**Kick-off: robot vacuum cleaner**

Our client, a household appliance brand, wants a robot vacuum that we develop and build for it, 100,000 a year. Its customers complain of missed strips along walls, and of robots that wander or stop in dark rooms.

What it must do:
- Clean hard floors and short carpet in straight rows, by day or night, with a brushed path of at least 230 mm. Work close to the wall ahead, and sweep along skirting boards on one side.
- Drive at 0.3 m/s and cross 10 mm door sills.
- Hold half a litre of dirt, up to 0.2 kg. Exhaust air filtered to class E10 or better.
- Run on 14.4 V, drawing 50 W in steady work, for at least 30 minutes at that power.

Limits:
- 390 mm wide and 360 mm long with everything that sticks out; must pass under furniture 115 mm off the floor. At most 4.1 kg.
- Notice furniture at a push of 8 N from the front or the side. Survive 100 N knocks on the front and on anything that stands above its top.
- Never drive off a stair. Stop all drives when lifted.
- Park on the client's existing dock, whose two contacts stand 37 and 59 mm above the floor on its centre line. Allow 20 mm of parking error to either side.
- Owners empty it, change the filter and clear hair without tools, and change the battery with a screwdriver.
- IEC 60335-2-2; any laser in class 1 of IEC 60825-1; plastics that enclose the battery and the charging contacts to UL 94 V-0.

Homes bring hair, grit and 5 to 35 °C. The visible top is painted in the client's colour.

We have moulding, presswork, machining, painting and an assembly line. Suppliers within reach do castings, forgings, turned and headed parts, extrusions, springs, rubber, foam, sintered parts, circuit boards, motors and batteries.

The designer's answer:

**A flat front, and what it costs**

The wall complaint settles the plan. A round body at the 360 mm limit can carry a 230 mm brush only if its chamber stays behind the narrowing front. Bearings, belt and walls take about 55 mm beyond the brush, so the chamber needs a 285 mm chord. That puts the brush axis about 95 mm from the wall ahead. With a flat front and a half-round rear, the axis lies 45.5 mm behind the front and the brush core is 266.5 mm long. The price is turning: the front corners swing at about 228 mm from the centre, against a half width of 168, so the robot must back out of a corner before it turns.

For straight rows in the dark, a camera fails without light, and wheel counts drift. I take a spinning laser range finder. It needs a clear view all round, so it stands above the deck: 86 mm becomes 101, which still passes under 115.

The bin takes the middle of the body, with the roller ahead, the blower and laser behind, and a wheel on either side. The battery lies under the bin's raised front half. Air runs from the roller chamber through bin, filter and blower to a rear grille. A blower ahead of the filter would take grit on its impeller.

**Keeping both wheels on the floor**

When the front rollers stand on a 10 mm sill and the rear ones on the floor, rigid wheels would hang about 10 × 104/187 = 5.6 mm in the air. So each wheel sits on a 56 mm arm that can drop 21 mm. A vertical slide would collect hair and jam; a pivot can be shrouded. The motor lies on the pivot, so its weight doesn't swing. The arm turns in two greased plain bearings 52 mm apart, on either side of the wheel.

A long tension spring pulls with 16 N at 41 mm above the pivot: 16 × 41/56 = 12 N at the wheel, and still about 9 N at full drop. The robot weighs 36 N, so at rest about a third is left for four small rollers.

The pivot lies behind the wheel, because ahead of it the motor would meet the battery's plug and the side brush's drive. This has a drawback: driving forward tends to lift the wheel. With a grip of 0.6, the load falls to 16 × 41/(56 + 0.6 × 33) = 8.7 N, and the two wheels push with about 10 N.

That push needs 0.19 N m a wheel. The motor's 7 mN m, through 52.8 to 1 at 70 %, gives 0.26. Its 4,100 rpm becomes 78 rpm, or 0.3 m/s on a 74 mm tyre. On the edge of a 10 mm sill a wheel needs 12 N × 25 mm = 0.3 N m, against a peak of 0.9.

**Roller, side brush and laser drives**

The roller's blades reach 0.4 mm below floor level. I allow 0.06 N m, which is 2.8 N at the tips. A 14 W motor gives 45 mN m × 30/14 = 0.096 before losses, and turns the roller at 1,400 rpm. At the peak of 0.17 N m the belt pulls 0.17/0.0143 = 12 N, so it is toothed.

The side brush and the laser use round belts. The side motor's 5 mN m becomes 13 through 2.6 to 1, for a need of 8. The laser motor's 1 mN m becomes 6.7 through 6.7 to 1, for a need of 4. Both motors are throttled, so that the brush turns at about 600 rpm and the laser at 300.

Fifteen vanes under the laser's rotor give each range its bearing. At 300 rpm one passes every 13 ms, and the beam goes dark 33 ms after the last, so it can't dwell on an eye. Power crosses between two coils and data along the axis, since slip rings would wear.

**A bumper that doesn't jam**

The bumper moves 3.5 mm back and floats 2 mm sideways. Two springs hold it with 1.5 N at rest and 3.8 N at the stop; four switches read it. A push at its lower edge acts about 51 mm below the guides. On posts only 39 mm apart, at a friction of 0.3, this would turn 2 × 0.3 × 51/39 = 78 % of the push into friction. Side rails stretch the base to 97 mm, and the share falls to 32 %. In a hard knock the wall bends 0.4 mm past the stop and lies on the chassis's nose.

**Making 100,000 a year**

Shells, ducts and housings are injection moulded, with draft on their walls and bosses for thread-forming screws. Chassis, top cover, battery door and grille are V-0 PC-ABS. The bin is clear PC, so that its owner sees the dirt. Gear cases are PA6 with 30 % glass, for stiffness between gear centres; wheels and small rollers are acetal, which runs on steel without oil.

The roller core is extruded ABS tube, sawn and drilled. Moulded over a single core pin, 266 mm at 0.6° would taper by 2.8 mm a side in a 3 mm wall. The roller motor's bracket is stamped, the axles are cold headed, and the seals are die cut. Motors, blower, bearings, belts, switches, sensors and the 2,100 mAh pack are bought.

**Wires, assembly and service**

Looms run along both sides of the bin well in forked posts, outside the air path; the charging leads alone cross it, behind the grille. Three pairs of wires leave the battery, so a 6.7 A peak is 2.2 A a contact, on contacts rated 5 A.

Wheel modules, roller drive, side drive, rear panel, blower and laser unit go into the chassis from above, then the main board. The top cover arrives with bumper and buttons fitted. It is screwed down, and its single plug goes in through a hatch under the bin's lid. Battery, roller, guard, side brush and bin come last. The owner lifts out the bin, pulls the filter by two tabs and unclips the brush guard by hand. The battery door, held by two screws, comes off after the guard.

**Check against the brief**

- Size: met. 349 mm wide over the sweeping side brush, 322 long, 101 high, against 390, 360 and 115.
- Mass: met, 3.66 kg against 4.1.
- Brushed path and walls: met. The core is 266 mm long against 230, and the side brush reaches 13 mm past the right flank. It reaches only to 60 mm behind the front, so the last of an inner corner stays unswept.
- Straight rows, and pick-up on hard floors and carpet: to be tested. The range finder needs no daylight.
- Speed: 0.3 m/s at 14.4 V and the motor's rated torque, without reserve. Whether it holds as the pack empties has to be worked out from the motor's curve.
- Sills: missed by the sum, and to be tested. Torque suffices, but a 10 mm edge asks for a grip of 0.94 unless the tread blocks catch it, and I count on only 0.6. The tyre needs deeper blocks in a softer rubber, to be found by trials on sills; it may wear faster. The rear rollers stand 6 mm below their pods, so climbing the edge takes √(10.5² - 4.5²)/4.5 = 2.1 times their load. With 10 N of push, that load must be shown to stay under 4.7 N, or the pods must reach lower.
- Dirt: met, about 0.65 litres against 0.5. The 0.2 kg rests on the well's floor.
- Filtering: the medium is E11; leakage past the seals is to be tested.
- Power: 3.5 A × 14.4 V = 50 W in steady work, with nothing to spare; to be tested. All drives at their peak draw 96 W for moments.
- Running time: met with a new pack, 2.1/3.5 h = 36 minutes against 30. Losing a sixth to age or cold uses that up, so the capacity of a worn pack at 5 °C has to be settled with its supplier.
- Light touch: to be tested, as friction decides it. From the front, springs and switches take 3.8 + 4 × 0.25 = 4.8 N, and a push at the lower edge 4.8/(1 - 0.32) = 7.1 N. From the side I expect about 6 N. At the turret: missed. A furniture edge 91 to 101 mm up clears bumper and beam and meets a fixed cap; the cap must be able to give, and press a switch.
- Knocks: on the turret, 100 N acts 9 mm above the feet of cap posts 84 mm apart, and pulls 11 N on a pair of screws. Impact on both places is to be tested.
- Stairs: ahead, the sensors look 61 mm in front of the front rollers, which is 0.2 s at full speed; braking is to be tested. Behind there is one sensor, in the middle, so backing obliquely over a stair's corner is a weak spot. A fall could injure someone below, so a drop sensor must be added behind each wheel; their places have to be worked out, and the main board needs two more inputs.
- Lifting: met. A switch beside each arm reports full drop, and the processor stops the drives. There is no separate emergency stop.
- Dock: met. The bars are 51 mm wide, at 37 and 59 mm; 20 mm off centre, a contact's middle is still 25.5 - 20 = 5.5 mm inside the bar's end.
- Service: bin, filter and battery met. Hair: missed in part. The guard and the side brush come off by hand. The front rollers snap into their holders like the rear ones into the chassis, because pins shut in under screws would need a screwdriver; with the guard off, a thumb pushes them out from its inner side. But the roller's belt has to be worked off its pulley. The pulley must stay in the chassis on its own bearing and drive the roller through a plug-in coupling, for which the core has 36 mm to spare.
- V-0 plastics: met, by the chassis and door round the battery, and the grille and exhaust duct round the contacts. IEC 60335-2-2, laser class 1, and life in grit and at 5 to 35 °C: to be tested.
- Painted top: met, on the top cover, turret cap, bin lid and bumper top. The two buttons stay smoked plastic, the larger one to let the status light through; the client has yet to agree to that.

The changes for stairs, sills and the turret's cap, and the roller's plug-in coupling for hair, aren't yet in the model that follows. All four hold up its release: the first because people could be hurt, the others because your brief asks for them.

design.py (build123d, millimetres) builds the pieces and their assembly, and ends with product, the parts list, where each made piece names the folder of its shop programs. Its other words: bodies: what moves as one, the first standing still; joins: how the copies of a body hold; joints: a tree, each at 0 in the pose drawn; holds_by: the pair that keeps a setting, or hand, or load; loose: taken away before the rest moves; stops: copies that meet at the end of a range; couples: gears, screws, belts and cables; followers: pushed along until they touch; rolls: how it runs on the floor; springs: their two ends; cables: drawn only; order: each copy with the way it comes from, and how far; show: about six seconds of the product at work; along: threaded on before the wire is fixed; yearly: how many are made in a year; spec: the ratings, loads, sizes and flows of such a product; drives: what moves each axis; tools: tool points with their payload. Part 1 of 4:

FILE: design.py
"""Neato D8 robot vacuum. x to its right, y forward, z up; the origin is on the floor between the wheels, on which it stands."""
from functools import cache
from math import acos, atan2, cos, degrees, dist, pi, radians, sin, sqrt, tan

from build123d import *


# ---- Moulding
WALL, COVER_WALL, INNER_WALL, THIN_WALL = 3, 2.8, 2.4, 2.2
DRAFT, RIB_DRAFT = 1.0, 0.6
PILOT, CLEAR, BOSS = 2.3, 3.3, 6.6  # for 2.9 thread-forming screws
SMALL_PILOT, SMALL_CLEAR, SMALL_BOSS = 1.75, 2.5, 5.2  # for 2.2 thread-forming screws
SEAT_GRIP = 7  # the longest seat without draft
SIDES = (1, -1)  # right, left

# ---- Body
HALF_WIDTH, ARC_Y, FRONT, CORNER = 168, 5.5, 159, 8
BELLY, STEP, RIM, DECK, TOP = 12, 17, 65, 86, 101
FLOOR, STEP_FLOOR = BELLY + WALL, STEP + WALL
BILGE, RAMP_Y, RAMP_START, RAMP_R = 8, 70, 198, 55  # the belly's edge radius, and its rise toward the rear
BAND_LEAN, SEAM_GAP = 10, 0.25
LID_REAR, BODY_FRONT, BUMPER_TRAVEL, BUMPER_FLOAT = -41, 90.5, 3.5, 2
NOSE_HALF, NOSE_FRONT, NOSE_DECK, DECK_FRONT = 163, 152.5, 67.5, 85
DOOR_HALF, DOOR_REAR, GUARD_REAR, EAR_REAR, TAB_REAR = 115, 19, 72, 51, 65
DOOR_SCREW, DOOR_TAB_X, DOOR_SEAT = (78.3, 66.3), 86, FLOOR + 0.1
SHELL_SCREWS = [(104.4, -96.7, 59.5), (90, -31.3, 15), (100, 30, 20), (108, 144.6, 55)]  # x, y, height of the head
TOP_SCREW, TOP_SEAT = (101.5, 9.2), 76
BELLY_SLOT = (106.8, -19.4)
DECK_RIB_XS, DECK_RIB_YS = (36, 60), (-103, -130, -6, 58)
FLOOR_RIB_XS, FLOOR_RIB_YS, RIB, RIB_HEIGHT = (26, 58), (-43, -76, -123), 1.7, 5
FORK_X, FORK_Y, FORK_SLOT, FORK_SILL = 84.3, 23.8, 4.6, 46  # hold the looms beside the bin well
HATCH, LEAD_CLIPS = (97, 133, 68, 92.5), [(-45, -42.5, 6, 1.6), (45, -42.5, 6, 1.6), (82, 14, 1.6, 6)]  # the cover's leads are plugged in through the hatch, once it is screwed on
BIN_SWITCH = (95, 47)  # under the bin's lid
GRILLE_HALF, GRILLE_SILL, GRILLE_BACK = 42, 31, -150.3
BAR_HALF, BAR_FACE, BAR_WIDTH, BAR_THICK, BAR_BEND, BAR_DEPTH, BAR_HEIGHTS = 25.5, -163, 6, 0.5, 0.6, 6, (37, 59)  # heights

# ---- Bumper
BUMPER_REAR, BUMPER_BOTTOM, BUMPER_WALL, LUG_THICK = BODY_FRONT + BUMPER_TRAVEL + 0.4, 14, 2.6, 2.8
FRONT_POST, SIDE_POST, POST_D = (75, 143), (152, 104), 6.4
SCOOP_HALF, SCOOP_FRONT, SCOOP_DEPTH = 56, 122, 14
FRONT_SWITCH, CORNER_SWITCH = (36, 136), (132, 134)
RAIL_X, RAIL_THICK, RAIL_REAR, RAIL_DEPTHS = 156.5, 2.6, 42, (6, 16, 5)  # the rails bear 97 behind the front posts: a push at the lower edge doesn't jam it
BUMP_SPRING_X, BUMP_SPRING_Y, BUMP_SPRING_Z, SPRING_RAMP = 98, 124, NOSE_DECK + 6.2, 2.8
BUMP_SPRING = dict(wire=0.55, outer=6, active_coils=15, free_length=24.2, fitted_length=22)  # the pair: 1.5 N at rest, 3.8 N at the stop
SWITCH_SIZE, SWITCH_HOLES, LEVER_TIP = (12.8, 6.5, 5.8), [(-3.25, -1.4), (3.25, -1.4)], (7.2, 6.7)  # detector switch; its sliding contact lets the lever go all the way down
LEVER_PIVOT, LEVER_PRESSED, SWITCH_PILOT = (-5.5, 3.45), 4, 1.5  # it closes with the lever's tip between 5.9 and 5.3, and bottoms at 3.65

# ---- Wheel modules. In an arm's own frame x runs forward from the pivot, y up and z outboard.
TYRE_D, TYRE_WIDTH, TYRE_X, RIM_D, TREAD_BLOCKS, TREAD_DEPTH = 74, 15, 116.5, 65, 18, 1.8
WHEEL_WEB, WHEEL_HUB, RIM_KEYS, AXLE_HEAD, AXLE_JOURNAL = (0.2, 2.6), (2, 15.75), 6, (11, 1.8), 8
SHROUD_THICK, SHROUD_LIP, LIP_HEIGHT, LIP_GAP, RING_END = 1.8, (29.6, 30.7), 2.5, 0.3, 13  # the shroud shuts the wheel's ring of teeth with a labyrinth
ARM_LENGTH, ARM_RISE, ARM_DROP, ARM_BUMP = 56, 4, 22, 2
CASE_X, CASE_WALL, CASE_SEAM, CASE_OUT = 132.5, 2, 11.5, 21.5
MODULE, PINION_TEETH, GEAR_TEETH, LAST_TEETH, RING_TEETH, SHIFT = 0.8, 12, 39, 14, 70, 0.3
STAGE, RING_STAGE = GEAR_TEETH / PINION_TEETH, RING_TEETH / LAST_TEETH
GEAR_CENTRES, RING_CENTRES = MODULE * (PINION_TEETH + GEAR_TEETH) / 2, MODULE * (RING_TEETH - LAST_TEETH) / 2
SECOND_GEAR_ANGLE, GEAR_PIN, AXLE_D, AXLE_LENGTH = 154, 3, 6, 34
JOURNAL_R, BARREL_R, JOURNAL_END, SADDLE_PLAY, WALL_PLAY = 16, 17.2, 96, 0.2, 0.5  # the journal runs in the inboard saddle and clears the well's wall
TRUNNION_D, TRUNNION_X, TRUNNION_END, TRUNNION_PLAY = 6, 148.3, 151.4, 0.1  # the arm's outboard bearing, 52 from the inboard one; both are greased
CASE_LUG = (75, -3)
CASE_SCREWS = [(65, 15), (66.5, -6), (6, 13.6)]
HORN, HORN_THICK, NECK, SPRING_POST_X, POST_THICK = (-10, 41), 3, 4, 142.2, 2.4  # where the spring is hooked
FIN_R, FIN_THICK, FIN_END = 25, 3, 101.5  # stop fin
CLAMP_HALF, CLAMP_HEIGHT, CLAMP_EAR, CLAMP_X, LIFT_SWITCH_Y = 19.5, 20, 23.5, 105.75, 10.7
LIFT_SCREW = (CLAMP_X - SWITCH_HOLES[0][0], LIFT_SWITCH_Y - SWITCH_HOLES[0][1])
WELL_X, WELL_REAR, WELL_STEP, WELL_FRONT, WELL_TOP = 115, -78.5, 28.5, 45, 64
WELL_EDGE = [(137.5, WELL_REAR), (149.4, -58), (155.4, -37), (156.3, -10), (156.3, WELL_STEP), (140, WELL_STEP), (140, WELL_FRONT)]
WHEEL_SPRING = dict(wire=0.9, outer=8.5, active_coils=54, free_length=65, fitted_length=110, initial_tension=3.5)  # pulls with 16 N: 12 N at the wheel, 9 N at full drop

# ---- Main roller and its guard
ROLLER_Y, ROLLER_Z, ROLLER_R, CHAMBER_R = 113.5, 21.2, 21.6, 23  # the blades wipe the floor by 0.4
CORE_D, CORE_WALL, CORE_LEFT, CORE_RIGHT, ROLLER_TWIST, ROLLER_ROWS = 26, 3, -116, 150.5, -54, 3
FLANGE_R, FLANGE_THICK, NOTCH_R = 15.5, 4.2, 15.3
BRISTLE_D, BRISTLE_GRIP, BRISTLE_FAN, BRISTLE_R, BRISTLE_PITCH = 3.5, 0.09, (9, 3.4), 20.9, 9.2
STUD_D, STUD_ZS, CROSS_PIN = 3.2, [16 + 26 * k for k in range(10)], (3, 24, 7)  # the blades' studs and the drive end's pin
OPENING = (-120.5, 156, 97, 130)
RIB_XS, GUARD_RIB = [-86.5 + 51 * k for k in range(5)], 3.1
GUARD_FLAT, GUARD_LOW, GUARD_WALL, GROOVE_Y = 10, 4.5, 2, 91
GUARD_NOSE, CATCH_RISE = BUMPER_BOTTOM + 0.7, 3  # what passes under the bumper meets the guard's ramp
EAR_SCOOP = (116.5, 139, 16)
STRIP_THICK, STRIP_WIDTH, STRIP_LEG, STRIP_RIGHT = 0.4, 4.4, 3.2, 158.5
WIPER = (238, 1.5, 7.5)
FRONT_LATCHES, FRONT_LATCH_Y, REAR_LATCHES, REAR_LATCH_Y = (-123.5, 0, 123.5), 147, [(-130.7, 18.5), (125.5, 13)], 69
LATCH_ARM, LATCH_BARB, LATCH_RAMP, GUARD_PEG, PEG_D = 8, 0.65, 1, (14, 71), 3.6
BELT_PITCH, BIG_TEETH, SMALL_TEETH, BELT_CENTRES, BELT_X, BELT_WIDTH = 3, 30, 14, 47.4, -144.5, 6  # HTD 162-3M
ROLLER_MOTOR_X, ROLLER_MOTOR_Z, BRACKET_THICK, BRACKET_FOOT = -136, 42.5, 1.5, 27
BRACKET_HALF, BRACKET_TOP, BRACKET_TAB, BRACKET_REACH, BRACKET_BEND, ROLLER_MOTOR_HOLES = 17, 15, (-15.5, 3.7), 22.5, 1.5, 25
BRACKET_SLIDE = 0.7  # each way in its slots, to tension the belt
CAP_SIZE, CAP_THICK, LEFT_CAP_X, RIGHT_CAP_X, STUB_D, STUB_LENGTH, STUB_OUT = 16, 6.4, -151.8, 153.6, 5, 14, 5
THROAT_HALF, THROAT_REAR, THROAT_FRONT, THROAT_Z, THROAT_SCREW = 42, 88.7, 107, 47.5, (51, 94)

# ---- Small rollers and floor sensors
REAR_ROLLER, REAR_ROLLER_D, REAR_ROLLER_LENGTH, POD_BOTTOM = (82, -104), 21, 24, 6
NOTCH_THROAT = 2.85  # the rear rollers' 3 mm pins snap through it
FRONT_ROLLER, FRONT_ROLLER_D, FRONT_ROLLER_LENGTH = (101.5, 83), 11, 11
HOLDER_BOTTOM, HOLDER_PARTING, HOLDER_TOP, HOLDER_SCREW = 3, 5.3, 6.6, 14.3
HOLDER_THROAT = 1.9  # the front rollers' 2 mm pins snap through it
FRONT_SENSOR, REAR_SENSOR_Y, REAR_SENSOR_Z, WALL_SENSOR, PANE = (146.5, 144.3), -144, 11.5, (37, 34.5), (21, 7.6)

# ---- Side brush
SIDE_BRUSH, SIDE_MOTOR, SIDE_POSTS = (147, 65.5), (119, 65.5), [(101, 65.5), (134, 81.5), (159, 51)]
HUB_D, HUB_BOTTOM, HUB_TOP, SWEEP_R = 19, 1.6, 12, 34
TUFTS, TUFT_D, TUFT_Z, TUFT_DROOP, TUFT_ROOT, TUFT_HOLE = 5, 2.5, 5.3, 13, 6.4, 5
SIDE_BLOCK_Z, SIDE_PULLEY_R, SMALL_PULLEY_R, CORD, PULLEY_GAP, PULLEY_HEIGHT = 32, 13, 5, 1.5, 4.4, 5.6
SIDE_SHAFT_D, SIDE_JOURNAL, SIDE_SHAFT_Z, SIDE_SHAFT_LENGTH, SIDE_HEX, SIDE_HEAD = 4, 5, 12.3, 24, 6, 4

# ---- Bin and air path
BIN_HALF, BIN_REAR, BIN_FRONT, BIN_STEP_Y, BIN_CORNER = 76, -36.5, 82.5, 19.2, 64
BIN_KNEE, FRONT_LEAN, STEP_LEAN = 69, 15, 40  # its front and its step lean back, so that it swings up by the lid's front edge without wedging
BIN_TOP, BIN_FLOOR, BIN_SHELF, BIN_PLAY, WELL_WALL = DECK - WALL, 17.6, 42.6, 0.6, 2.2
PORT, INLET_Z, OUTLET_Z, SEAL, SEAL_THICK = (80, 11), 54.7, 52.5, (92, 20), 4
SQUEEZE, GASKET_THICK, GASKET_WIDTH = 0.3, 3, 4.5  # the foam is drawn free
FILTER_Y, FILTER_Z, FILTER_DEPTH, PLEAT_DEPTH, PLEAT_PITCH = -35.4, 50, 19, 11, 4
FILTER_PLATE, FILTER_BOX, FILTER_WINDOW, FILTER_WALL = (144, 63), (105, 51), (114, 52), 2
BOX_KEY, WINDOW_KEY = 8, 12  # a cut corner: the filter goes in one way up only
CATCH_X, CATCH_DEPTH, CATCH_WIDTH = 56.3, 13, 18  # the filter's two snap arms
BLOWER_Y, BLOWER_BOTTOM, BLOWER_TOP, BLOWER_SEAT = -92, 21, 43, 24
BLOWER_SEAL, BLOWER_MOUNT, MOUNT_SQUEEZE, EAR_THICK = (50, 38, 3), (11, 4.5, 2), 0.15, 2.5  # the rubber is drawn free
BLOWER_THREAD = 8.5  # the length of its screws below their shoulders
NOZZLE_X, NOZZLE_Y, VOLUTE_WALL, NOZZLE_LAND, CHARGE_HOLES = (17, 37.8), -130, 1.8, 3, [(30, 48), (30, 52)]
BLOWER_EARS, DUCT_Z, DUCT_SCREW = [(-41, -116), (0, -45.5), (50, -112)], 45, (46, -58)

# ---- Laser turret
LASER_Y, CAP_R, CAP_EDGE, CAP_POSTS = -104, 54, 95, [(26, -61.5), (49, -145.5)]
LASER_BASE_Z, LASER_FOOT_Z, LASER_LEGS, LASER_MOTOR_X = 67, 27, [(52, -72), (50, -132)], 57
LASER_BEARING_Z, ROTOR_R, ROTOR_FLOOR, ROTOR_BELT_R, BEAM_Z, HOOD_TOP = 70.5, 36, 81, 33.5, 90.3, 97
DIODE_X, LENS_X, LENS_TOE, HOOD_SCREW_Y, COIL_HOLE = -17, 13, 2.8, 30.5, (0, -10.5)  # the two axes cross 0.6 m away
VANE_R, VANE_THICK, VANE_ROOT, VANE_TOP, VANES = 25.7, 1.4, 74.5, 78.3, 15  # the rotor reads its bearing from this ring; the narrow vane marks straight ahead
INTERRUPTER, INTERRUPTER_SLOT = (6.4, 4.2, 5.6), 3
BUTTONS, BUTTON_CUP, BUTTON_STOP, STATUS_LIGHT = [((-106, -77), 37), ((-75, -63), 14)], 81.5, 0.7, (-93, -77)

# ---- Boards, battery and speaker
PCB = 1.6
MAIN_BOARD_Z, MAIN_BOARD_SCREWS = 49.5, [(119, 96.5), (64, 96.5), (119, 132), (30, 133)]
BUTTON_BOARD_Z, BUTTON_BOARD_SCREWS = 71.5, [(-89, -54), (-78, -82)]
BASE_BOARD_Z, BASE_BOARD_SCREWS = 62.4, [(-60, 0), (-30, 0), (17, 0)]
ROTOR_BOARD_Z, ROTOR_BOARD_SCREWS = 84, [(-21.5, -10), (21.5, -10)]
TERMINAL_R = 10.5
BATTERY, BATTERY_Y, BATTERY_LEAD = (135, 38, 20), 43, (87.5, 44)
CONNECTOR, CONTACT_PITCH, CONNECTOR_MOUTH, PLUG_LENGTH = (7, 12.9, 16.9), 3, 32, 8  # Micro-Fit 3.0, two rows of four
SPEAKER, SPEAKER_D, SPEAKER_CONE = (-22, 48), 28, 24  # x and z on the exhaust duct; it sounds through the grille


def polar(r, angle, about=(0, 0)):
    return about[0] + r * cos(radians(angle)), about[1] + r * sin(radians(angle))


def press(d):
    """The interference of a moulded press fit: 1 % of its diameter."""
    return min(max(d / 100, 0.025), 0.09)


def tight(d):
    return d - press(d)


def bearing_of(a, b):
    return degrees(atan2(b[1] - a[1], b[0] - a[0]))


def both(*places):
    """Each place on the right, and its twin on the left."""
    return [(side * x, *rest) for x, *rest in places for side in SIDES]


# ---- Places that follow from the sizes
AXLE = polar(ARM_LENGTH, ARM_RISE)
PIVOT_Y, PIVOT_Z = -55, TYRE_D / 2 - AXLE[1]
SECOND_GEAR = polar(RING_CENTRES, SECOND_GEAR_ANGLE, AXLE)
FIRST_GEAR = polar(GEAR_CENTRES, bearing_of((0, 0), SECOND_GEAR) - degrees(acos(dist((0, 0), SECOND_GEAR) / 2 / GEAR_CENTRES)))
FIN_SWING = (ARM_DROP + ARM_BUMP) / 2
HOOK_R, SPRING_Z = (WHEEL_SPRING["outer"] - WHEEL_SPRING["wire"]) / 2, PIVOT_Z + HORN[1]
HOOK_SPAN, HOOK_BORE = WHEEL_SPRING["fitted_length"] - 2 * HOOK_R, HOOK_R - WHEEL_SPRING["wire"] / 2
REAR_HOOK = (CASE_X + HORN_THICK / 2, PIVOT_Y + HORN[0] + sqrt(HOOK_BORE**2 - (HORN_THICK / 2) ** 2))
FRONT_HOOK = (SPRING_POST_X, REAR_HOOK[1] + sqrt(HOOK_SPAN**2 - (SPRING_POST_X - REAR_HOOK[0]) ** 2))
SPRING_POST_Y = FRONT_HOOK[1] + sqrt(HOOK_BORE**2 - (POST_THICK / 2) ** 2)
ROLLER_MOTOR_Y = ROLLER_Y - sqrt(BELT_CENTRES**2 - (ROLLER_MOTOR_Z - ROLLER_Z) ** 2)
BRACKET_SCREWS = [(-154, ROLLER_MOTOR_Y - 10.8), (-154, ROLLER_MOTOR_Y - 1)]
BIG_R, SMALL_R = (teeth * BELT_PITCH / 2 / pi - 0.38 for teeth in (BIG_TEETH, SMALL_TEETH))
CORE_LENGTH, PULLEY_END = CORE_RIGHT - CORE_LEFT, CORE_LEFT - BELT_X + BELT_WIDTH / 2 + 0.7
STRIP_LENGTH, HEX_FLOOR = STRIP_RIGHT - OPENING[0] - 0.2, SIDE_SHAFT_Z - SIDE_HEAD
COVER_RIM, MID_DECK, BIN_SWITCH_Z = RIM + SEAM_GAP, BIN_TOP - 0.3, BIN_TOP - LEVER_PRESSED
INLET_Y = BIN_FRONT - (BIN_KNEE - INLET_Z) * tan(radians(FRONT_LEAN)) + SEAL_THICK * (1 - SQUEEZE) / cos(radians(FRONT_LEAN))
OUTLET_Y, BIN_BACK = FILTER_Y - SEAL_THICK * (1 - SQUEEZE), FILTER_Y + FILTER_WALL + GASKET_THICK * (1 - SQUEEZE)
NOZZLE_Z, EXHAUST_Y = (BLOWER_BOTTOM + VOLUTE_WALL, BLOWER_TOP - VOLUTE_WALL), NOZZLE_Y - GASKET_THICK * (1 - SQUEEZE)
BLOWER_SHOULDER = BLOWER_MOUNT[2] * (1 - MOUNT_SQUEEZE) + EAR_THICK
BAY_ROOF = STEP + BATTERY[2] + 0.3
SIDE_BELT_Z = SIDE_BLOCK_Z + 2 - PULLEY_GAP - PULLEY_HEIGHT / 2
LASER_BELT_Z = LASER_BASE_Z + PULLEY_GAP + PULLEY_HEIGHT / 2


# ================================================================ Sketches and features
def disc(d, *places):
    with BuildSketch() as sketch:
        with Locations(*(place[:2] for place in places or [(0, 0)])):
            Circle(d / 2)
    return sketch.sketch


def poly(*corners):
    """A polygon; a third number rounds that corner."""
    with BuildSketch() as sketch:
        with BuildLine():
            Polyline([corner[:2] for corner in corners], close=True)
        make_face()
        for x, y, r in (corner for corner in corners if len(corner) > 2 and corner[2]):
            fillet(sketch.vertices().sort_by_distance((x, y, 0))[0], r)
    return sketch.sketch


def rect(x0, x1, y0, y1, r=0):
    return poly((x0, y0, r), (x1, y0, r), (x1, y1, r), (x0, y1, r))


def tile(width, height, *places, r=0):
    with BuildSketch() as sketch:
        with Locations(*(place[:2] for place in places or [(0, 0)])):
            RectangleRounded(width, height, r) if r else Rectangle(width, height)
    return sketch.sketch


def symmetric(*corners):
    """A polygon from the corners of its right half."""
    return poly(*corners, *[(-x, *rest) for x, *rest in corners[::-1]])


def hull(*circles):
    """The taut outline round circles (centre, radius), which are listed anticlockwise."""
    pairs = list(zip(circles, circles[1:] + circles[:1]))
    normals = [bearing_of(a, b) - degrees(acos((ra - rb) / dist(a, b))) for (a, ra), (b, rb) in pairs]
    with BuildSketch() as sketch:
        with BuildLine():
            for ((a, ra), (b, rb)), before, normal in zip(pairs, normals[-1:] + normals, normals):
                ThreePointArc(polar(ra, before, a), polar(ra, before + (normal - before) % 360 / 2, a), polar(ra, normal, a))
                Line(polar(ra, normal, a), polar(rb, normal, b))
        make_face()
    return sketch.sketch


def arch(r, centre, foot):
    """A half circle on two legs that spread by the draft down (or up) to the level foot."""
    x, y = centre
    way = 1 if foot < y else -1
    right, left = polar(r, way * DRAFT, centre), polar(r, 180 - way * DRAFT, centre)
    half = right[0] - x + abs(right[1] - foot) * tan(radians(DRAFT))
    with BuildSketch() as sketch:
        with BuildLine():
            ThreePointArc(right, (x, y + way * r), left)
            Polyline(left, (x - half, foot), (x + half, foot), right)
        make_face()
    return sketch.sketch


def d_hole(d):
    """A motor shaft's section with its flat."""
    with BuildSketch() as sketch:
        Circle(d / 2)
        with Locations((d - 0.3, 0)):
            Rectangle(d, d, mode=Mode.SUBTRACT)
    return sketch.sketch


@cache
def spur(teeth, shift=0.0, thinner=0.07, addendum=1.0, dedendum=1.25):
    """20 degree involute teeth, the first on +x; thinner is this gear's share of the backlash."""
    pitch_r, angle = MODULE * teeth / 2, radians(20)
    base, tip, root = pitch_r * cos(angle), pitch_r + MODULE * (addendum + shift), pitch_r - MODULE * (dedendum - shift)
    thick, start = MODULE * (pi / 2 + 2 * shift * tan(angle)) - thinner, max(base, root)
    half = lambda r: degrees(thick / 2 / pitch_r + tan(angle) - angle - tan(acos(base / r)) + acos(base / r))
    flank = [(r, half(r)) for r in (start, (start + tip) / 2, tip)]
    with BuildLine() as tooth:
        for way in SIDES:
            ThreePointArc(*(polar(r, way * a) for r, a in flank))
            if root < start:
                Line(polar(root, way * flank[0][1]), polar(start, way * flank[0][1]))
        Line(polar(tip, -flank[2][1]), polar(tip, flank[2][1]))
        Line(polar(root, flank[0][1]), polar(root, 360 / teeth - flank[0][1]))
    with BuildSketch() as sketch:
        make_face([edge.rotate(Axis.Z, 360 * k / teeth) for k in range(teeth) for edge in tooth.edges()])
    return sketch.sketch


def toothed(r, teeth):
    """An HTD 3M pulley's section: grooves 1.3 deep and 2 wide, with flaring flanks."""
    with BuildSketch() as sketch:
        Circle(r)
        with PolarLocations(r, teeth):
            add(hull(((-0.37, 0), 0.93), ((1.5, 0), 1.25)), mode=Mode.SUBTRACT)
        fillet([corner for corner in sketch.vertices() if abs(dist((0, 0), (corner.X, corner.Y)) - r) < 0.001], 0.25)
    return sketch.sketch


def prism(sketch, z0, z1, taper=DRAFT, plane=Plane.XY, back=0):
    """The sketch, true at z0, extruded to z1 and narrowing on the way by taper; back carries it on behind z0."""
    way, solids = (1 if z1 > z0 else -1), []
    neutral = Plane(plane.origin + plane.z_dir * z0, z_dir=plane.z_dir * way)
    for face in sketch.faces():
        with BuildPart() as body:
            extrude(plane.offset(z0 - way * back) * face, abs(z1 - z0) + back, dir=neutral.z_dir)
            if taper:
                draft([f for f in body.faces() if abs(f.normal_at().dot(plane.z_dir)) < 0.5], neutral, taper)
        solids += body.solids()
    return solids


def pad(*args, **words):
    add(prism(*args, **words))


def pocket(*args, **words):
    add(prism(*args, **words), mode=Mode.SUBTRACT)


def trim(*args, **words):
    add(prism(*args, **words), mode=Mode.INTERSECT)


def cut(solids):
    add(solids, mode=Mode.SUBTRACT)


def turned(*profile):
    """A profile of (radius, z) revolved about z."""
    with BuildPart() as body:
        revolve(Plane.XZ * poly(*profile), Axis.Z)
    return body.part


def blend(lower, z0, upper, z1):
    with BuildPart() as body:
        loft([Plane.XY.offset(z0) * lower, Plane.XY.offset(z1) * upper], ruled=True)
    return body.part


def copies(solids, places):
    """The solids, once at each place."""
    solids = solids if isinstance(solids, list) else [solids]
    return [(place if isinstance(place, Location) else Pos(*place)) * solid for place in places for solid in solids]


def paired(solids):
    """Features of the right side with their mirror images."""
    solids = solids if isinstance(solids, list) else [solids]
    return solids + [solid.mirror(Plane.YZ) for solid in solids]


def pilots(places, z, depth, d=PILOT):
    """Drafted pilot holes with a lead-in, from the level z; a negative depth goes down."""
    way, r = 1 if depth > 0 else -1, d / 2 + 0.04
    return copies(turned((0, 0), (r + 0.3, 0), (r, way * 0.3), (r - abs(depth) * tan(radians(RIB_DRAFT)), depth), (0, depth)), [(x, y, z) for x, y in places])


def seat(place, z, depth, d):
    """A blind seat for a pin or a bearing: a drafted lead-in, and no draft where it grips."""
    way, lead = 1 if depth > 0 else -1, max(abs(depth) - SEAT_GRIP, 0.6)
    mouth = d / 2 + lead * tan(radians(DRAFT))
    return Pos(*place, z) * turned((0, 0), (mouth + 0.35, 0), (mouth, way * 0.35), (d / 2, way * lead), (d / 2, depth), (0, depth))


def beyond(y, way, taper=-DRAFT):
    """All that lies ahead of (way 1) or behind (-1) a seam across the body, which has its draft from the deck down."""
    return prism(rect(-400, 400, y, y + way * 400), DECK, -40, taper, back=40)


# ================================================================ The skin
def plan(inset=0, front=FRONT, corner=0):
    r = HALF_WIDTH - inset
    with BuildSketch() as sketch:
        with BuildLine():
            ThreePointArc((-r, ARC_Y), (0, ARC_Y - r), (r, ARC_Y))
            Polyline((r, ARC_Y), (r, front - inset), (-r, front - inset), (-r, ARC_Y))
        make_face()
        if corner:
            fillet(sketch.vertices().group_by(Axis.Y)[-1], corner - inset)
    return sketch.sketch


def nose_plan(inset=0, rear=80):
    return symmetric((NOSE_HALF - inset, rear), (NOSE_HALF - inset, NOSE_FRONT - inset, 6 - inset))


@cache
def lower_skin(inset=0):
    """The tub from the belly to the rim, with the nose that the bumper hides."""
    with BuildPart() as skin:
        pad(plan(inset), RIM, 0, back=inset)
        with BuildSketch(Plane.XZ, mode=Mode.PRIVATE) as belly:
            with BuildLine():
                foot, heel = (RAMP_START, BELLY + inset), (RAMP_START + RAMP_R - inset, BELLY + RAMP_R)
                TangentArc(foot, heel, tangent=(1, 0))
                Polyline(heel, (heel[0], TOP), (0, TOP), (0, foot[1]), foot)
            make_face()
        add(Pos(0, RAMP_Y) * revolve(belly.sketch, Axis.Z, mode=Mode.PRIVATE).rotate(Axis.Z, 90), mode=Mode.INTERSECT)
        cut(beyond(BODY_FRONT + 0.4 - inset, 1))
        flanks = [face for face in skin.faces() if abs(face.normal_at().Z) < 0.1 and face.normal_at().Y < 0.5]
        fillet([edge for face in flanks for edge in face.edges() if edge.bounding_box().max.Z < GRILLE_SILL], BILGE - inset)
        pad(nose_plan(inset * 0.75), RIM, STEP + inset, RIB_DRAFT, back=inset)
    return skin.part


@cache
def upper_skin(inset=0):
    """The leaning band and the deck, over the whole length; the rear deck, the lid and the bumper's top are cut from it."""
    with BuildPart() as skin:
        pad(plan(inset, FRONT, CORNER), RIM, DECK - inset, BAND_LEAN, back=1 if inset else 0)
        if inset < 1:
            fillet(skin.edges().group_by(Axis.Z)[-1], 1.2)
    return skin.part


# ================================================================ Chassis
def vault(x0, x1, r, foot=8):
    """A stretch of the roller chamber."""
    with BuildPart() as body:
        pad(arch(r, (ROLLER_Y, ROLLER_Z), foot), x0 - 1, x1 + 1, 0, Plane.YZ)
        trim(rect(x0, x1, 60, 170), STEP, RIM, back=12)
    return [body.part]


def recess_plan(grow=0):
    """Where the belly steps up for the battery door and the brush guard."""
    x = DOOR_HALF + 1 + grow
    return symmetric((x, DOOR_REAR - grow), (x, EAR_REAR - grow), (NOSE_HALF + grow, EAR_REAR - grow, 13 + grow), (NOSE_HALF + grow, 170))


def ear_scoops():
    """Finger room behind the guard's two ears."""
    x0, x1, top = EAR_SCOOP
    return paired(prism(rect(x0, x1, WELL_FRONT - 1, EAR_REAR + 1), BELLY, top, 10, back=1))


def bay_plan(grow=0):
    """The pack's room, and beside it the plug's, with a finger's width ahead of the plug and behind it."""
    x, y, (lead_x, lead_y) = BATTERY[0] / 2 + 0.6 + grow, BATTERY[1] / 2 + 0.6 + grow, BATTERY_LEAD
    rear, front, end = BATTERY_Y - y, BATTERY_Y + y, lead_x + 9 + grow
    lead = [(x, rear + 1.6), (lead_x - 0.5 + grow / 2, rear + 1.6), (end, lead_y - 6 - grow / 3), (end, lead_y + 8 + grow / 3), (lead_x + grow / 2, front)]
    return poly((-x, rear), (x, rear), *lead, (-x, front))


def barrel_plan(grow=0):
    """The opening round a rear roller."""
    x, end, r = REAR_ROLLER_LENGTH / 2 + 0.6 + grow, 5.5 + grow * 0.6, REAR_ROLLER_D / 2 + 1.5 + grow
    with BuildSketch() as sketch:
        with BuildLine():
            for way in SIDES:
                ThreePointArc((-x, way * end), (0, way * r), (x, way * end))
                Line((way * x, -end), (way * x, end))
        make_face()
    return sketch.sketch


def well_openings():
    return paired(prism(poly((WELL_X, WELL_FRONT), (WELL_X, WELL_REAR), *WELL_EDGE), BELLY, 24, -RIB_DRAFT, back=3))


def saddle_ways(foot):
    """The room for an arm's journal, about its pivot and open toward the level foot."""
    return (prism(arch(JOURNAL_R + SADDLE_PLAY, (0, 0), foot), JOURNAL_END - 1, CLAMP_X, 0, Plane.YZ)
            + prism(arch(JOURNAL_R + WALL_PLAY, (0, 0), foot), CLAMP_X, WELL_X + 1, 0, Plane.YZ))


def under_trunnions():
    """The wells' edges, where the outboard saddles overhang them."""
    rear, front = PIVOT_Y - TRUNNION_D, PIVOT_Y + TRUNNION_D
    return paired(prism(poly((TRUNNION_X - 2, rear), (TRUNNION_X + 0.9, rear), (TRUNNION_X + 4.5, front), (TRUNNION_X - 2, front)), BELLY, PIVOT_Z - TRUNNION_D, RIB_DRAFT, back=3))


def rim_notches():
    """Open to the rim: for the grille, and for the bumper's four lugs and two rails."""
    lugs = tile(11.5 + 2 * BUMPER_FLOAT, 12, *both((FRONT_POST[0], NOSE_FRONT))).faces() + tile(12, 12 + BUMPER_TRAVEL, *both((NOSE_HALF, SIDE_POST[1] - BUMPER_TRAVEL / 2))).faces()
    rails = paired(prism(rect(RAIL_X - RAIL_THICK - BUMPER_FLOAT, HALF_WIDTH, NOSE_FRONT - 7, FRONT), RIM, RIM - RAIL_DEPTHS[2] - 3.5, back=1))
    return prism(rect(-GRILLE_HALF - 0.4, GRILLE_HALF + 0.4, -170, GRILLE_BACK - 1), RIM, GRILLE_SILL, RIB_DRAFT, back=1) + prism(Sketch(lugs), RIM, RIM - 4, back=1) + rails


def door_slots():
    return prism(tile(11, 8, *both((DOOR_TAB_X, DOOR_REAR - 1.5))), FLOOR, STEP_FLOOR + 1, -DRAFT)


def throat_way():
    return prism(rect(-THROAT_HALF, THROAT_HALF, ROLLER_Y - CHAMBER_R + 0.3, THROAT_FRONT), ROLLER_Z + 3, THROAT_Z, RIB_DRAFT)


def belt_way():
    return prism(rect(BELT_X - 4.8, BELT_X + 4.8, 80, ROLLER_Y - 6), STEP - 1, THROAT_Z)


def wall_sensor_place():
    """On the inner face of the right flank, z pointing inward."""
    y, z = WALL_SENSOR
    return Pos(HALF_WIDTH - WALL - (RIM - z) * tan(radians(DRAFT)), y, z) * Rot(0, DRAFT - 90, 0)


@cache
def chassis_room():
    """The inside of the tub; every wall, rib and boss is left standing in it."""
    roller_pods, post_top = both(REAR_ROLLER), lambda head: head + WALL + 1.5
    with BuildPart() as room:
        add(lower_skin(WALL))
        pad(tile(34, 14, (0, REAR_SENSOR_Y + 2), r=2), REAR_SENSOR_Z + WALL, 24, -20)
        add(copies(blend(rect(-13.2, 13.2, -12.6, 12.4, 9), POD_BOTTOM + 2.8, rect(-14.5, 14.5, -16, 30, 9.5), FLOOR + 2.5), roller_pods))
        # Raised floor, battery bay, roller chamber with its bearing seats, and the throat's chimney
        pocket(recess_plan(WALL + 0.3), BELLY - 1, STEP_FLOOR)
        pocket(bay_plan(INNER_WALL), STEP, BAY_ROOF + INNER_WALL)
        cut(vault(LEFT_CAP_X - 1, RIGHT_CAP_X + INNER_WALL, CHAMBER_R + INNER_WALL))
        pocket(tile(16, CAP_SIZE + 5.4, (LEFT_CAP_X - 7, ROLLER_Y), (RIGHT_CAP_X + 7, ROLLER_Y)), STEP, ROLLER_Z + CAP_SIZE / 2 + INNER_WALL)
        pocket(rect(-THROAT_HALF - INNER_WALL, THROAT_HALF + INNER_WALL, ROLLER_Y - CHAMBER_R - 2.3, THROAT_FRONT + INNER_WALL, 4), ROLLER_Z + 4, THROAT_Z, RIB_DRAFT, back=8)
        cut(copies(prism(barrel_plan(INNER_WALL), POD_BOTTOM, REAR_ROLLER_D + 1.3 + INNER_WALL), roller_pods))
        # Wheel wells and the arms' saddles
        x, t = WELL_X - 0.3, 2.8
        well = poly((x, WELL_REAR - 0.3), (172, WELL_REAR - 0.3), (172, WELL_REAR - 4.7), (x - t, WELL_REAR - 4.7), (x - t, WELL_FRONT + 0.3 + t), (140.3 + t, WELL_FRONT + 0.3 + t),
                    (140.3 + t, WELL_STEP + 0.3 + t), (172, WELL_STEP + 0.3 + t), (172, WELL_STEP + 0.3), (140.3, WELL_STEP + 0.3), (140.3, WELL_FRONT + 0.3), (x, WELL_FRONT + 0.3))
        cut(paired(prism(well, BELLY, WELL_TOP, RIB_DRAFT)))
        cut(paired(prism(rect(JOURNAL_END + 0.5, JOURNAL_END + 3, PIVOT_Y - CLAMP_HALF, PIVOT_Y + CLAMP_HALF), BELLY, PIVOT_Z, RIB_DRAFT)))
        cut(paired(prism(rect(TRUNNION_X + 0.25, 172, PIVOT_Y - TRUNNION_D + 0.5, PIVOT_Y + TRUNNION_D - 0.5), PIVOT_Z + TRUNNION_D, BELLY, -RIB_DRAFT)))
        cut(paired(prism(poly(*[(GRILLE_HALF + u, GRILLE_BACK + v) for u, v in ((0.6, 0.1), (4.4, 0.1), (4.4, -8), (6.8, -8), (6.8, 2.5), (0.6, 2.5))]), BELLY, RIM - 8, RIB_DRAFT)))
        # Screw towers
        for x, y, head in SHELL_SCREWS:
            cut(paired(prism(disc(12.2, (x, y)) if y < FRONT_SENSOR[1] - 5 else arch(6.1, (x, y), NOSE_FRONT + 2), BELLY, post_top(head), RIB_DRAFT)))
        cut(paired(prism(rect(95, 101, -101.5, -96), BELLY, REAR_ROLLER_D)))
        pocket(disc(10, *both(TOP_SCREW)), BELLY, RIM + WALL + 1, RIB_DRAFT)
        # Catches for the guard's front latches, floor ribs and bosses
        pocket(tile(LATCH_ARM, 2.6, *[(x, FRONT_LATCH_Y - 1) for x in FRONT_LATCHES]), STEP, STEP_FLOOR + CATCH_RISE, RIB_DRAFT)
        lattice = Sketch() + [tile(RIB, 85, *both(*[(x, -85.5) for x in FLOOR_RIB_XS]))] + [tile(184, RIB, (0, y)) for y in FLOOR_RIB_YS]
        pocket(lattice - disc(46, (0, BLOWER_Y)), FLOOR + RIB_HEIGHT, BELLY, -DRAFT)
        for places, top in chassis_bosses():
            pocket(disc(BOSS, *places), top, BELLY, -RIB_DRAFT)
        pocket(disc(8.6, SIDE_BRUSH), SIDE_BELT_Z - 3.2, STEP, -DRAFT)
        pocket(rect(-97, -95, ROLLER_MOTOR_Y - 9, ROLLER_MOTOR_Y + 9), STEP, ROLLER_MOTOR_Z - 18.1)  # under the roller motor
        pocket(disc(3.4, SIDE_MOTOR), SIDE_BELT_Z - PULLEY_HEIGHT / 2 - 0.5, STEP, -DRAFT)  # keeps the side motor's pulley on
        cut(paired(Part() + prism(tile(FORK_SLOT + 4.4, 2, (FORK_X, FORK_Y)), RIM - 1, BELLY, -RIB_DRAFT) - prism(tile(FORK_SLOT, 6, (FORK_X, FORK_Y)), FORK_SILL, RIM, -RIB_DRAFT)))
    return room.part


def clamp_screws():
    return both(*[(CLAMP_X, PIVOT_Y + way * CLAMP_EAR) for way in SIDES])


def chassis_bosses():
    """Places and heights of the bosses inside the tub."""
    return [(clamp_screws(), PIVOT_Z), (BRACKET_SCREWS, BRACKET_FOOT), (SIDE_POSTS, SIDE_BLOCK_Z), (BLOWER_EARS, BLOWER_SEAT), (both(DUCT_SCREW), DUCT_Z),
            (both(*LASER_LEGS), LASER_FOOT_Z), (both(THROAT_SCREW), THROAT_Z), (both(*MAIN_BOARD_SCREWS), MAIN_BOARD_Z), (both(DOOR_SCREW), STEP + 8.5)]


def pilot_floor(x, y):
    """The lowest that a pilot may go here: a wall above whatever lies under it."""
    off = max(abs(y - ROLLER_Y) - PILOT / 2, 0)
    if off < CHAMBER_R:
        return ROLLER_Z + sqrt(CHAMBER_R**2 - off**2) + 1.8
    return STEP + 1.3 if y > EAR_REAR - 4 or y < -125 else FLOOR


@cache
def make_chassis():
    roller_pods, roller_z = both(REAR_ROLLER), REAR_ROLLER_D / 2
    with BuildPart() as part:
        add(lower_skin())
        # Pods for the rear rollers and the rear drop sensor
        add(copies(blend(rect(-15.3, 15.3, -14, 13, 12), POD_BOTTOM, rect(-19.8, 19.8, -20, 36, 14), 18), roller_pods))
        add(blend(symmetric((25, -132.5, 2), (20, -151.5, 6)), REAR_SENSOR_Z, symmetric((31, -130, 2), (25, -155, 8)), 22))
        cut(chassis_room())
        # From below: door and guard recess, battery bay, roller chamber, throat and belt way
        pocket(recess_plan(), BELLY, STEP, back=2)
        cut(ear_scoops())
        pad(disc(8.6, SIDE_BRUSH), STEP + 1, SIDE_SHAFT_Z + 0.2)  # the side brush's bush
        pocket(bay_plan(), STEP, BAY_ROOF, back=1)
        cut(vault(OPENING[0] - 1.1, RIGHT_CAP_X, CHAMBER_R) + vault(LEFT_CAP_X + 1.3, OPENING[0] - 3.4, CHAMBER_R) + vault(LEFT_CAP_X + 2, OPENING[0], FLANGE_R - 0.6))
        pocket(tile(CAP_THICK + 4.4, CAP_SIZE + 0.5, (LEFT_CAP_X - CAP_THICK / 2 + 1.6, ROLLER_Y), (RIGHT_CAP_X + CAP_THICK / 2 - 1.6, ROLLER_Y)), STEP, ROLLER_Z + CAP_SIZE / 2 + 0.05, RIB_DRAFT, back=1)
        cut(throat_way() + belt_way())
        cut(copies(prism(barrel_plan(), POD_BOTTOM, REAR_ROLLER_D + 1.3, back=1), roller_pods))
        keyhole = disc(3.05, (0, roller_z)) + symmetric((1.9, POD_BOTTOM - 1), (NOTCH_THROAT / 2, roller_z - 1.6), (NOTCH_THROAT / 2, roller_z))
        cut(copies(prism(keyhole, -16.2, 16.2, 0, Plane.YZ), roller_pods))
        # From above: wheel wells, saddles and notches; the posts for the wheel springs' hooks
        cut(well_openings() + rim_notches() + door_slots())
        cut(under_trunnions())
        cut(paired(copies(saddle_ways(RIM - PIVOT_Z), [(0, PIVOT_Y, PIVOT_Z)])))
        cut(paired(prism(rect(JOURNAL_END + 10, WELL_X + 1, PIVOT_Y - CLAMP_HALF - 0.3, PIVOT_Y + CLAMP_HALF + 0.3), PIVOT_Z, RIM, -DRAFT)))
        cut(paired(prism(arch(TRUNNION_D / 2 + TRUNNION_PLAY, (PIVOT_Y, PIVOT_Z), PIVOT_Z + TRUNNION_D + 1), TRUNNION_X - 1, TRUNNION_END + 0.15, 0, Plane.YZ)))
        shoulder = SPRING_Z - WHEEL_SPRING["wire"] / 2 - 0.1
        add(paired(prism(tile(POST_THICK, 2 * NECK, (SPRING_POST_X, SPRING_POST_Y - NECK / 2)), shoulder, FLOOR - 1, -RIB_DRAFT)
                   + prism(tile(POST_THICK, NECK, (SPRING_POST_X, SPRING_POST_Y - NECK / 2)), shoulder, MID_DECK - COVER_WALL - 0.5, RIB_DRAFT)))
        # Sensor windows, latch slots, peg holes and the battery socket's hole
        pane = (PANE[0] + 0.2, PANE[1] + 0.2)
        pocket(tile(*pane, *both(FRONT_SENSOR)), STEP - 1, STEP_FLOOR + 1, 0)
        pocket(tile(*pane, (0, REAR_SENSOR_Y)), REAR_SENSOR_Z - 1, FLOOR + 1, 0)
        cut([wall_sensor_place() * solid for solid in (*prism(tile(*pane), -WALL - 1, 1, 0), blend(tile(*pane), -1.3, tile(26, 15), -WALL - 0.1))])
        pocket(tile(LATCH_ARM + 1, 2.3, *[(x, y + way * 1.05) for x, y, way, window in guard_latches()]) + disc(PEG_D + 0.3, *both(GUARD_PEG)), STEP - 1, STEP_FLOOR + 0.5, 0)
        pocket(tile(LATCH_ARM + 1, 2.3, *[(x, FRONT_LATCH_Y + 1.05) for x in FRONT_LATCHES]), STEP, STEP_FLOOR + CATCH_RISE, 0)
        pocket(tile(CONNECTOR[1] + 0.3, CONNECTOR[0] + 0.3, BATTERY_LEAD), BAY_ROOF - 1, BAY_ROOF + 4, 0)
        pocket(disc(SIDE_JOURNAL + 0.25, SIDE_BRUSH), SIDE_SHAFT_Z, SIDE_BLOCK_Z - 7, 0)
        pocket(tile(9.6, 6, *both(BELLY_SLOT)), BELLY - 1, FLOOR + 0.5, 0)
        # Screw wells, and the posts that take the two screws from above
        for x, y, head in SHELL_SCREWS:
            cut(paired(prism(disc(8 if head > 40 and y < 0 else 7, (x, y)), BELLY, head, RIB_DRAFT, back=1) + prism(disc(BOSS + 0.4, (x, y)), head + WALL, head + 6, 0) + prism(disc(CLEAR, (x, y)), head - 1, head + 4, 0)))
        pad(disc(8.9, *both(TOP_SCREW)), RIM - 1, TOP_SEAT, RIB_DRAFT)
        pocket(disc(6, (-TOP_SCREW[0], TOP_SCREW[1])) + tile(7.6, 5.6, TOP_SCREW, r=2.7), BELLY, TOP_SEAT - 12, RIB_DRAFT, back=1)
        cut(pilots(both(TOP_SCREW), TOP_SEAT, -9.5) + pilots(both(DOOR_SCREW), STEP, 10))
        cut([hole for places, top in chassis_bosses()[:-1] for place in places for hole in pilots([place], top, max(pilot_floor(*place) - top, -26))])
    return part.part


def door_plan(inset=0):
    x, front = DOOR_HALF - 0.3 - inset, GUARD_REAR - 0.6 - inset
    return symmetric((x, DOOR_REAR + 0.4 + inset), (x, front), (32 + inset / 3, front, 14), (20 + inset / 3, TAB_REAR - 0.6 - inset, 10))


@cache
def make_battery_door():
    seats = lambda grow: [arch(4.3 + grow, place, GUARD_REAR + 2) for place in both(DOOR_SCREW)]
    with BuildPart() as part:
        pad(door_plan(), DOOR_SEAT, BELLY)
        pad(door_plan(), DOOR_SEAT, STEP)
        pocket(door_plan(THIN_WALL) - seats(THIN_WALL) - tile(1.4, 60, *both((15, BATTERY_Y), (50, BATTERY_Y))), BELLY + COVER_WALL, STEP, 0)
        pocket(Sketch() + seats(0), BELLY, DOOR_SEAT)
        pocket(disc(CLEAR, *both(DOOR_SCREW)), BELLY, STEP, 0)
        pad(tile(10, 4.4, *both((DOOR_TAB_X, DOOR_REAR - 1.2))), DOOR_SEAT, STEP - 0.2, 0)  # tabs
    return part.part


# ================================================================ Top cover, lid and bumper
def leaning(y, z, lean, grow, *levels):
    """Points (y, z) at these levels on a face that leans back below (y, z), grown forward."""
    return [(y + grow / cos(radians(lean)) - (z - level) * tan(radians(lean)), level) for level in levels]


def bin_form(grow=0, floor=0):
    """The bin's stepped body, grown sideways and downward; the well in the top cover follows it."""
    shelf = BIN_SHELF - floor - (0.2 if grow > 0 else 0)
    ahead = poly(*leaning(BIN_STEP_Y, BIN_SHELF, STEP_LEAN, grow, 0, shelf), *leaning(BIN_FRONT, BIN_KNEE, FRONT_LEAN, grow, shelf, DECK), (100, DECK), (100, 0))
    with BuildPart() as body:
        pad(rect(-BIN_HALF - grow, BIN_HALF + grow, BIN_REAR - grow, BIN_FRONT + grow, 6 + grow), BIN_TOP, BIN_FLOOR - floor)
        pocket(ahead, -90, 90, 0, Plane.YZ)
    return body.part

def well_notches():
    """The throat and the duct reach the bin through these."""
    half = SEAL[0] / 2 + 1
    with BuildPart() as inlet:
        pad(rect(-half, half, INLET_Y - SEAL_THICK - 3.2, THROAT_REAR - 1), COVER_RIM + 1.2, 10, -RIB_DRAFT)
        pocket(rect(-60, 60, BIN_FRONT, THROAT_FRONT), COVER_RIM, DECK, 0)
    return [inlet.part] + prism(rect(-half, half, OUTLET_Y - 3, OUTLET_Y + SEAL_THICK + 0.8), OUTLET_Z + SEAL[1] / 2 + 1, 10, -RIB_DRAFT)


def spring_seat(y, way, z0, z1, reach=5):
    """Three low walls round the end of a bumper spring."""
    r = BUMP_SPRING["outer"] / 2 + 0.3
    walls = symmetric((r + 1.8, way * reach), (r + 1.8, -way * 1.8)) - symmetric((r, way * (reach + 1)), (r, 0))
    return copies(prism(walls, z0, z1, RIB_DRAFT), both((BUMP_SPRING_X, y)))


def switch_mount(places):
    """A locating pin in one of a switch's holes, and a boss for the screw in the other."""
    screw_hole, pin_hole = SWITCH_HOLES
    add(copies(Pos(*pin_hole) * turned((0, -0.5), (0.95, -0.5), (0.92, 2.6), (0.6, 3), (0, 3)), places))
    add(copies(prism(disc(4.2, screw_hole), -0.5, -6, RIB_DRAFT), places))
    cut(copies(pilots([screw_hole], 0, -5, SWITCH_PILOT), places))


def bump_switches():
    """Two face the front, and two face the corners, where a push from the side reaches them."""
    return [Pos(side * x, y, NOSE_DECK) * Rot(0, 0, -side * turn) for (x, y), turn in ((FRONT_SWITCH, 0), (CORNER_SWITCH, 45)) for side in SIDES]


def hatch():
    return prism(rect(*HATCH, 3), COVER_RIM, DECK, -DRAFT, back=1)


def bumper_slots():
    """The springs centre the front posts in the vee of their slots; the side posts have room all round."""
    r, f, t = POST_D / 2 + 0.08, BUMPER_FLOAT, BUMPER_TRAVEL
    kite = hull(((0, 0), r), ((-f, -f), r), ((0, -t), r), ((f, -f), r))
    return tile(POST_D + 2 * f + 0.6, POST_D + t + 0.7, *both((SIDE_POST[0], SIDE_POST[1] - t / 2)), r=3) + copies(kite, both(FRONT_POST))


@cache
def cover_room():
    """The underside of the top cover, with its cups, bosses and ribs left standing."""
    with BuildPart() as room:
        add(upper_skin(COVER_WALL))
        cut(beyond(LID_REAR - COVER_WALL, 1, DRAFT))
        add(upper_skin(DECK - MID_DECK + COVER_WALL) - beyond(DECK_FRONT - 2.4, 1, DRAFT) - beyond(LID_REAR - 5, -1))
        cut(bin_form(BIN_PLAY + WELL_WALL, WELL_WALL))
        cut([solid for place, d in BUTTONS for solid in prism(disc(d + 4.8, place), DECK, BUTTON_CUP - 2.2)])
        pocket(disc(SMALL_BOSS, *BUTTON_BOARD_SCREWS), BUTTON_BOARD_Z + PCB, DECK, -RIB_DRAFT)
        pocket(disc(11.4, *both(TOP_SCREW)), TOP_SEAT, DECK, -DRAFT)
        pocket(tile(12, RIB, *both((TRUNNION_END + 5, PIVOT_Y))), COVER_RIM, DECK, -RIB_DRAFT, back=2)  # ties the finger over each trunnion
        cut(paired(prism(poly((WELL_X - 2.4, -34), (WELL_X - 1, -34), (WELL_X - 1, WELL_FRONT + 1), (166, WELL_FRONT + 1), (166, WELL_FRONT + 2.4), (WELL_X - 2.4, WELL_FRONT + 2.4)), COVER_RIM, DECK, -RIB_DRAFT, back=2)))  # dust skirts
        rear = Sketch() + [tile(RIB, 110, *both(*[(x, LID_REAR - 56) for x in DECK_RIB_XS]))] + [tile(290, RIB, (0, y)) for y in DECK_RIB_YS[:2]]
        pocket(rear - disc(2 * ROTOR_R + 10, (0, LASER_Y)), DECK - COVER_WALL - RIB_HEIGHT, DECK, -DRAFT)
        pocket(tile(36, RIB, *both(*[(BIN_HALF + 20, y) for y in DECK_RIB_YS[2:]])), MID_DECK - COVER_WALL - RIB_HEIGHT, DECK, -DRAFT)
        pocket(Sketch() + [tile(width, length, (x, y)) for x, y, width, length in LEAD_CLIPS], RIM + 5, DECK, -RIB_DRAFT)
        pocket(tile(SWITCH_SIZE[0] + 3.4, SWITCH_SIZE[2] + 3.4, BIN_SWITCH), BIN_SWITCH_Z - SWITCH_SIZE[1] / 2 - 1.6, DECK, -DRAFT)
    return room.part


@cache
def make_top_cover():
    with BuildPart() as part:
        add(upper_skin() - beyond(LID_REAR, 1, DRAFT))
        add(upper_skin(DECK - MID_DECK) & prism(rect(-200, 200, LID_REAR - 2, DECK_FRONT + 0.6), RIM - 1, DECK)[0])
        pad(nose_plan(0.6, DECK_FRONT - 1), COVER_RIM, NOSE_DECK, 0)
        pocket(tile(400, 400), RIM - 2, COVER_RIM, 0)
        cut(cover_room())
        # Bin well
        add(bin_form(BIN_PLAY + WELL_WALL, WELL_WALL) & prism(tile(400, 400), 0, COVER_RIM + 1, 0)[0])
        cut(bin_form(BIN_PLAY))
        cut(well_notches())
        # Posts for the eight screws from below; the long ones are cored from above
        for x, y, head in SHELL_SCREWS:
            foot, places = head + WALL, both((x, y))
            if head < BIN_SHELF:
                add(copies(turned((0, foot), (BOSS / 2, foot), (BOSS / 2 + 0.1, foot + 8), (4.7, foot + 8), (5.3, MID_DECK - 1), (0, MID_DECK - 1)), places))
                pocket(disc(5.8, *places), foot + 10, DECK, -RIB_DRAFT)
                cut(pilots(places, foot, 11))
            else:
                top = NOSE_DECK - 0.5 if y > 0 else DECK - 1
                pad(disc(BOSS, *places), foot, top, -RIB_DRAFT)
                cut(pilots(places, foot, min(top - foot - 1, 15)))
        pad(tile(7.4, 2.4, *both(BELLY_SLOT)), BELLY + 0.4, MID_DECK - 1, -RIB_DRAFT)  # tongues that end in the belly's two slots
        # Fingers that shut the trunnions' saddles, hold the roller motor down and keep its pulley on
        pad(tile(2.2, TRUNNION_D - 0.6, *both(((TRUNNION_X + TRUNNION_END) / 2, PIVOT_Y))), PIVOT_Z + TRUNNION_D / 2 + TRUNNION_PLAY, DECK - COVER_WALL + 0.2, -RIB_DRAFT)
        pad(tile(2, 12, (ROLLER_MOTOR_X + 18, ROLLER_MOTOR_Y)), ROLLER_MOTOR_Z + ROLLER_MOTOR[0] / 2 + 0.4, MID_DECK - 1, -RIB_DRAFT)
        pad(tile(2, 8, (BELT_X - BELT_WIDTH / 2 - 3.4, ROLLER_MOTOR_Y)), ROLLER_MOTOR_Z, MID_DECK - 1, -RIB_DRAFT)
        pocket(disc(7.2, *both(TOP_SCREW)), TOP_SEAT + WALL, DECK, -DRAFT)
        pocket(disc(CLEAR, *both(TOP_SCREW)), TOP_SEAT - 1, DECK, 0)
        # Rear deck: laser opening, cap screws, button cups
        pocket(disc(2 * ROTOR_R + 4, (0, LASER_Y)) + disc(SMALL_CLEAR, *both(*CAP_POSTS)), DECK - COVER_WALL, DECK, 0)
        for place, d in BUTTONS:
            pocket(disc(d + 0.5, place), BUTTON_CUP, DECK + 1, -DRAFT)
            pocket(disc(8, place), BUTTON_CUP - 3, DECK, 0)
        pocket(disc(5, STATUS_LIGHT), BUTTON_CUP - 3, DECK, 0)
        cut(pilots(BUTTON_BOARD_SCREWS, BUTTON_BOARD_Z + PCB, 9, SMALL_PILOT))
        # Middle deck: the hatch, and the cup for the bin's switch
        cut(hatch())
        pocket(tile(SWITCH_SIZE[0] + 0.1, SWITCH_SIZE[2] + 0.1, BIN_SWITCH), BIN_SWITCH_Z - SWITCH_SIZE[1] / 2, DECK, 0)
        pocket(tile(SWITCH_SIZE[0] + 4, SWITCH_SIZE[2] + 0.1, BIN_SWITCH), MID_DECK - 1, DECK, 0)
        pocket(tile(SWITCH_SIZE[0] - 1.2, 2.4, BIN_SWITCH), BIN_SWITCH_Z - SWITCH_SIZE[1], BIN_SWITCH_Z, 0)
        # Front deck: bumper slots, spring seats, switch mounts
        pocket(bumper_slots(), RIM, NOSE_DECK + 1, 0)
        add(spring_seat(BUMP_SPRING_Y, 1, NOSE_DECK, BUMP_SPRING_Z + 3.6))
        pad(tile(1.6, 16, *both((BUMP_SPRING_X, BUMP_SPRING_Y + 7.5))), NOSE_DECK, BUMP_SPRING_Z - BUMP_SPRING["outer"] / 2 - 0.1, RIB_DRAFT)
        switch_mount(bump_switches())
    return part.part


def finger_rooms(grow=0):
    """The bin's rear corners are cut away, so that fingers get behind the ends of the filter's plate."""
    x = BIN_CORNER - grow * sqrt(2)
    return Sketch() + [poly((side * (x - 10), BIN_BACK - 10), (side * (x + 30), BIN_BACK - 10), (side * (x + 30), BIN_BACK + 30)) for side in SIDES]


def lid_ends():
    return beyond(LID_REAR + 0.9, -1) + beyond(BODY_FRONT, 1)


@cache
def make_bin_lid():
    tongue = lambda inset: rect(inset - BIN_HALF, BIN_HALF - inset, BIN_BACK + inset - 0.3, BIN_FRONT - inset, 6 - inset) - finger_rooms(inset)
    with BuildPart() as part:
        add(upper_skin())
        cut(upper_skin(WALL))
        cut(lid_ends())
        pocket(tile(400, 400), RIM - 1, RIM + 0.4, 0)
        pad(tongue(THIN_WALL + 0.15) - tongue(THIN_WALL + 1.65), BIN_TOP + 0.1, BIN_TOP - 2.5)  # locates it in the bin for welding
    return part.part


def rail_reliefs():
    """Only the rails' rear ends bear, under the cover's dust skirts."""
    return paired(prism(tile(RAIL_THICK + 2, 44, (RAIL_X, SIDE_POST[1] - 28)), RIM, RIM - 0.6, 0))


@cache
def make_bumper():
    foot = lambda place, way: Pos(*place) * Rot(0, 0, way) * arch(5, (0, 0), -14.6)
    with BuildPart() as part:
        pad(plan(0, FRONT, CORNER), RIM, BUMPER_BOTTOM, RIB_DRAFT)
        fillet(part.edges().group_by(Axis.Z)[0], 1)
        pocket(plan(BUMPER_WALL, FRONT, CORNER), RIM, BUMPER_BOTTOM - 1, -RIB_DRAFT)
        cut(beyond(BUMPER_REAR, -1))
        add(paired(prism(foot(FRONT_POST, 180) + foot(SIDE_POST, 90), RIM, RIM - LUG_THICK, 0)))  # lugs
        ys = (RAIL_REAR, SIDE_POST[1], FRONT - BUMPER_WALL / 2)
        side = poly((ys[2], RIM), (ys[0], RIM), *[(y, RIM - depth) for y, depth in zip(ys, RAIL_DEPTHS)])
        add(paired(prism(side, RAIL_X - RAIL_THICK, RAIL_X + RAIL_THICK, 0, Plane.YZ)[0] & prism(rect(RAIL_X - RAIL_THICK / 2, RAIL_X + RAIL_THICK / 2, ys[0], ys[2]), RIM, BUMPER_BOTTOM, RIB_DRAFT)[0]))  # rails
        cut(rail_reliefs())
        pocket(disc(CLEAR, *both(FRONT_POST, SIDE_POST)), RIM - 4, RIM, 0)
    return part.part


def scoop(grow=0):
    """The finger recess in front of the lid."""
    with BuildPart() as body:
        pad(rect(-SCOOP_HALF - grow, SCOOP_HALF + grow, 30, SCOOP_FRONT + grow, 24 + grow), DECK, DECK - SCOOP_DEPTH - grow, 15, back=1)
        fillet(body.edges().group_by(Axis.Z)[0], 7 + grow)
    return body.part
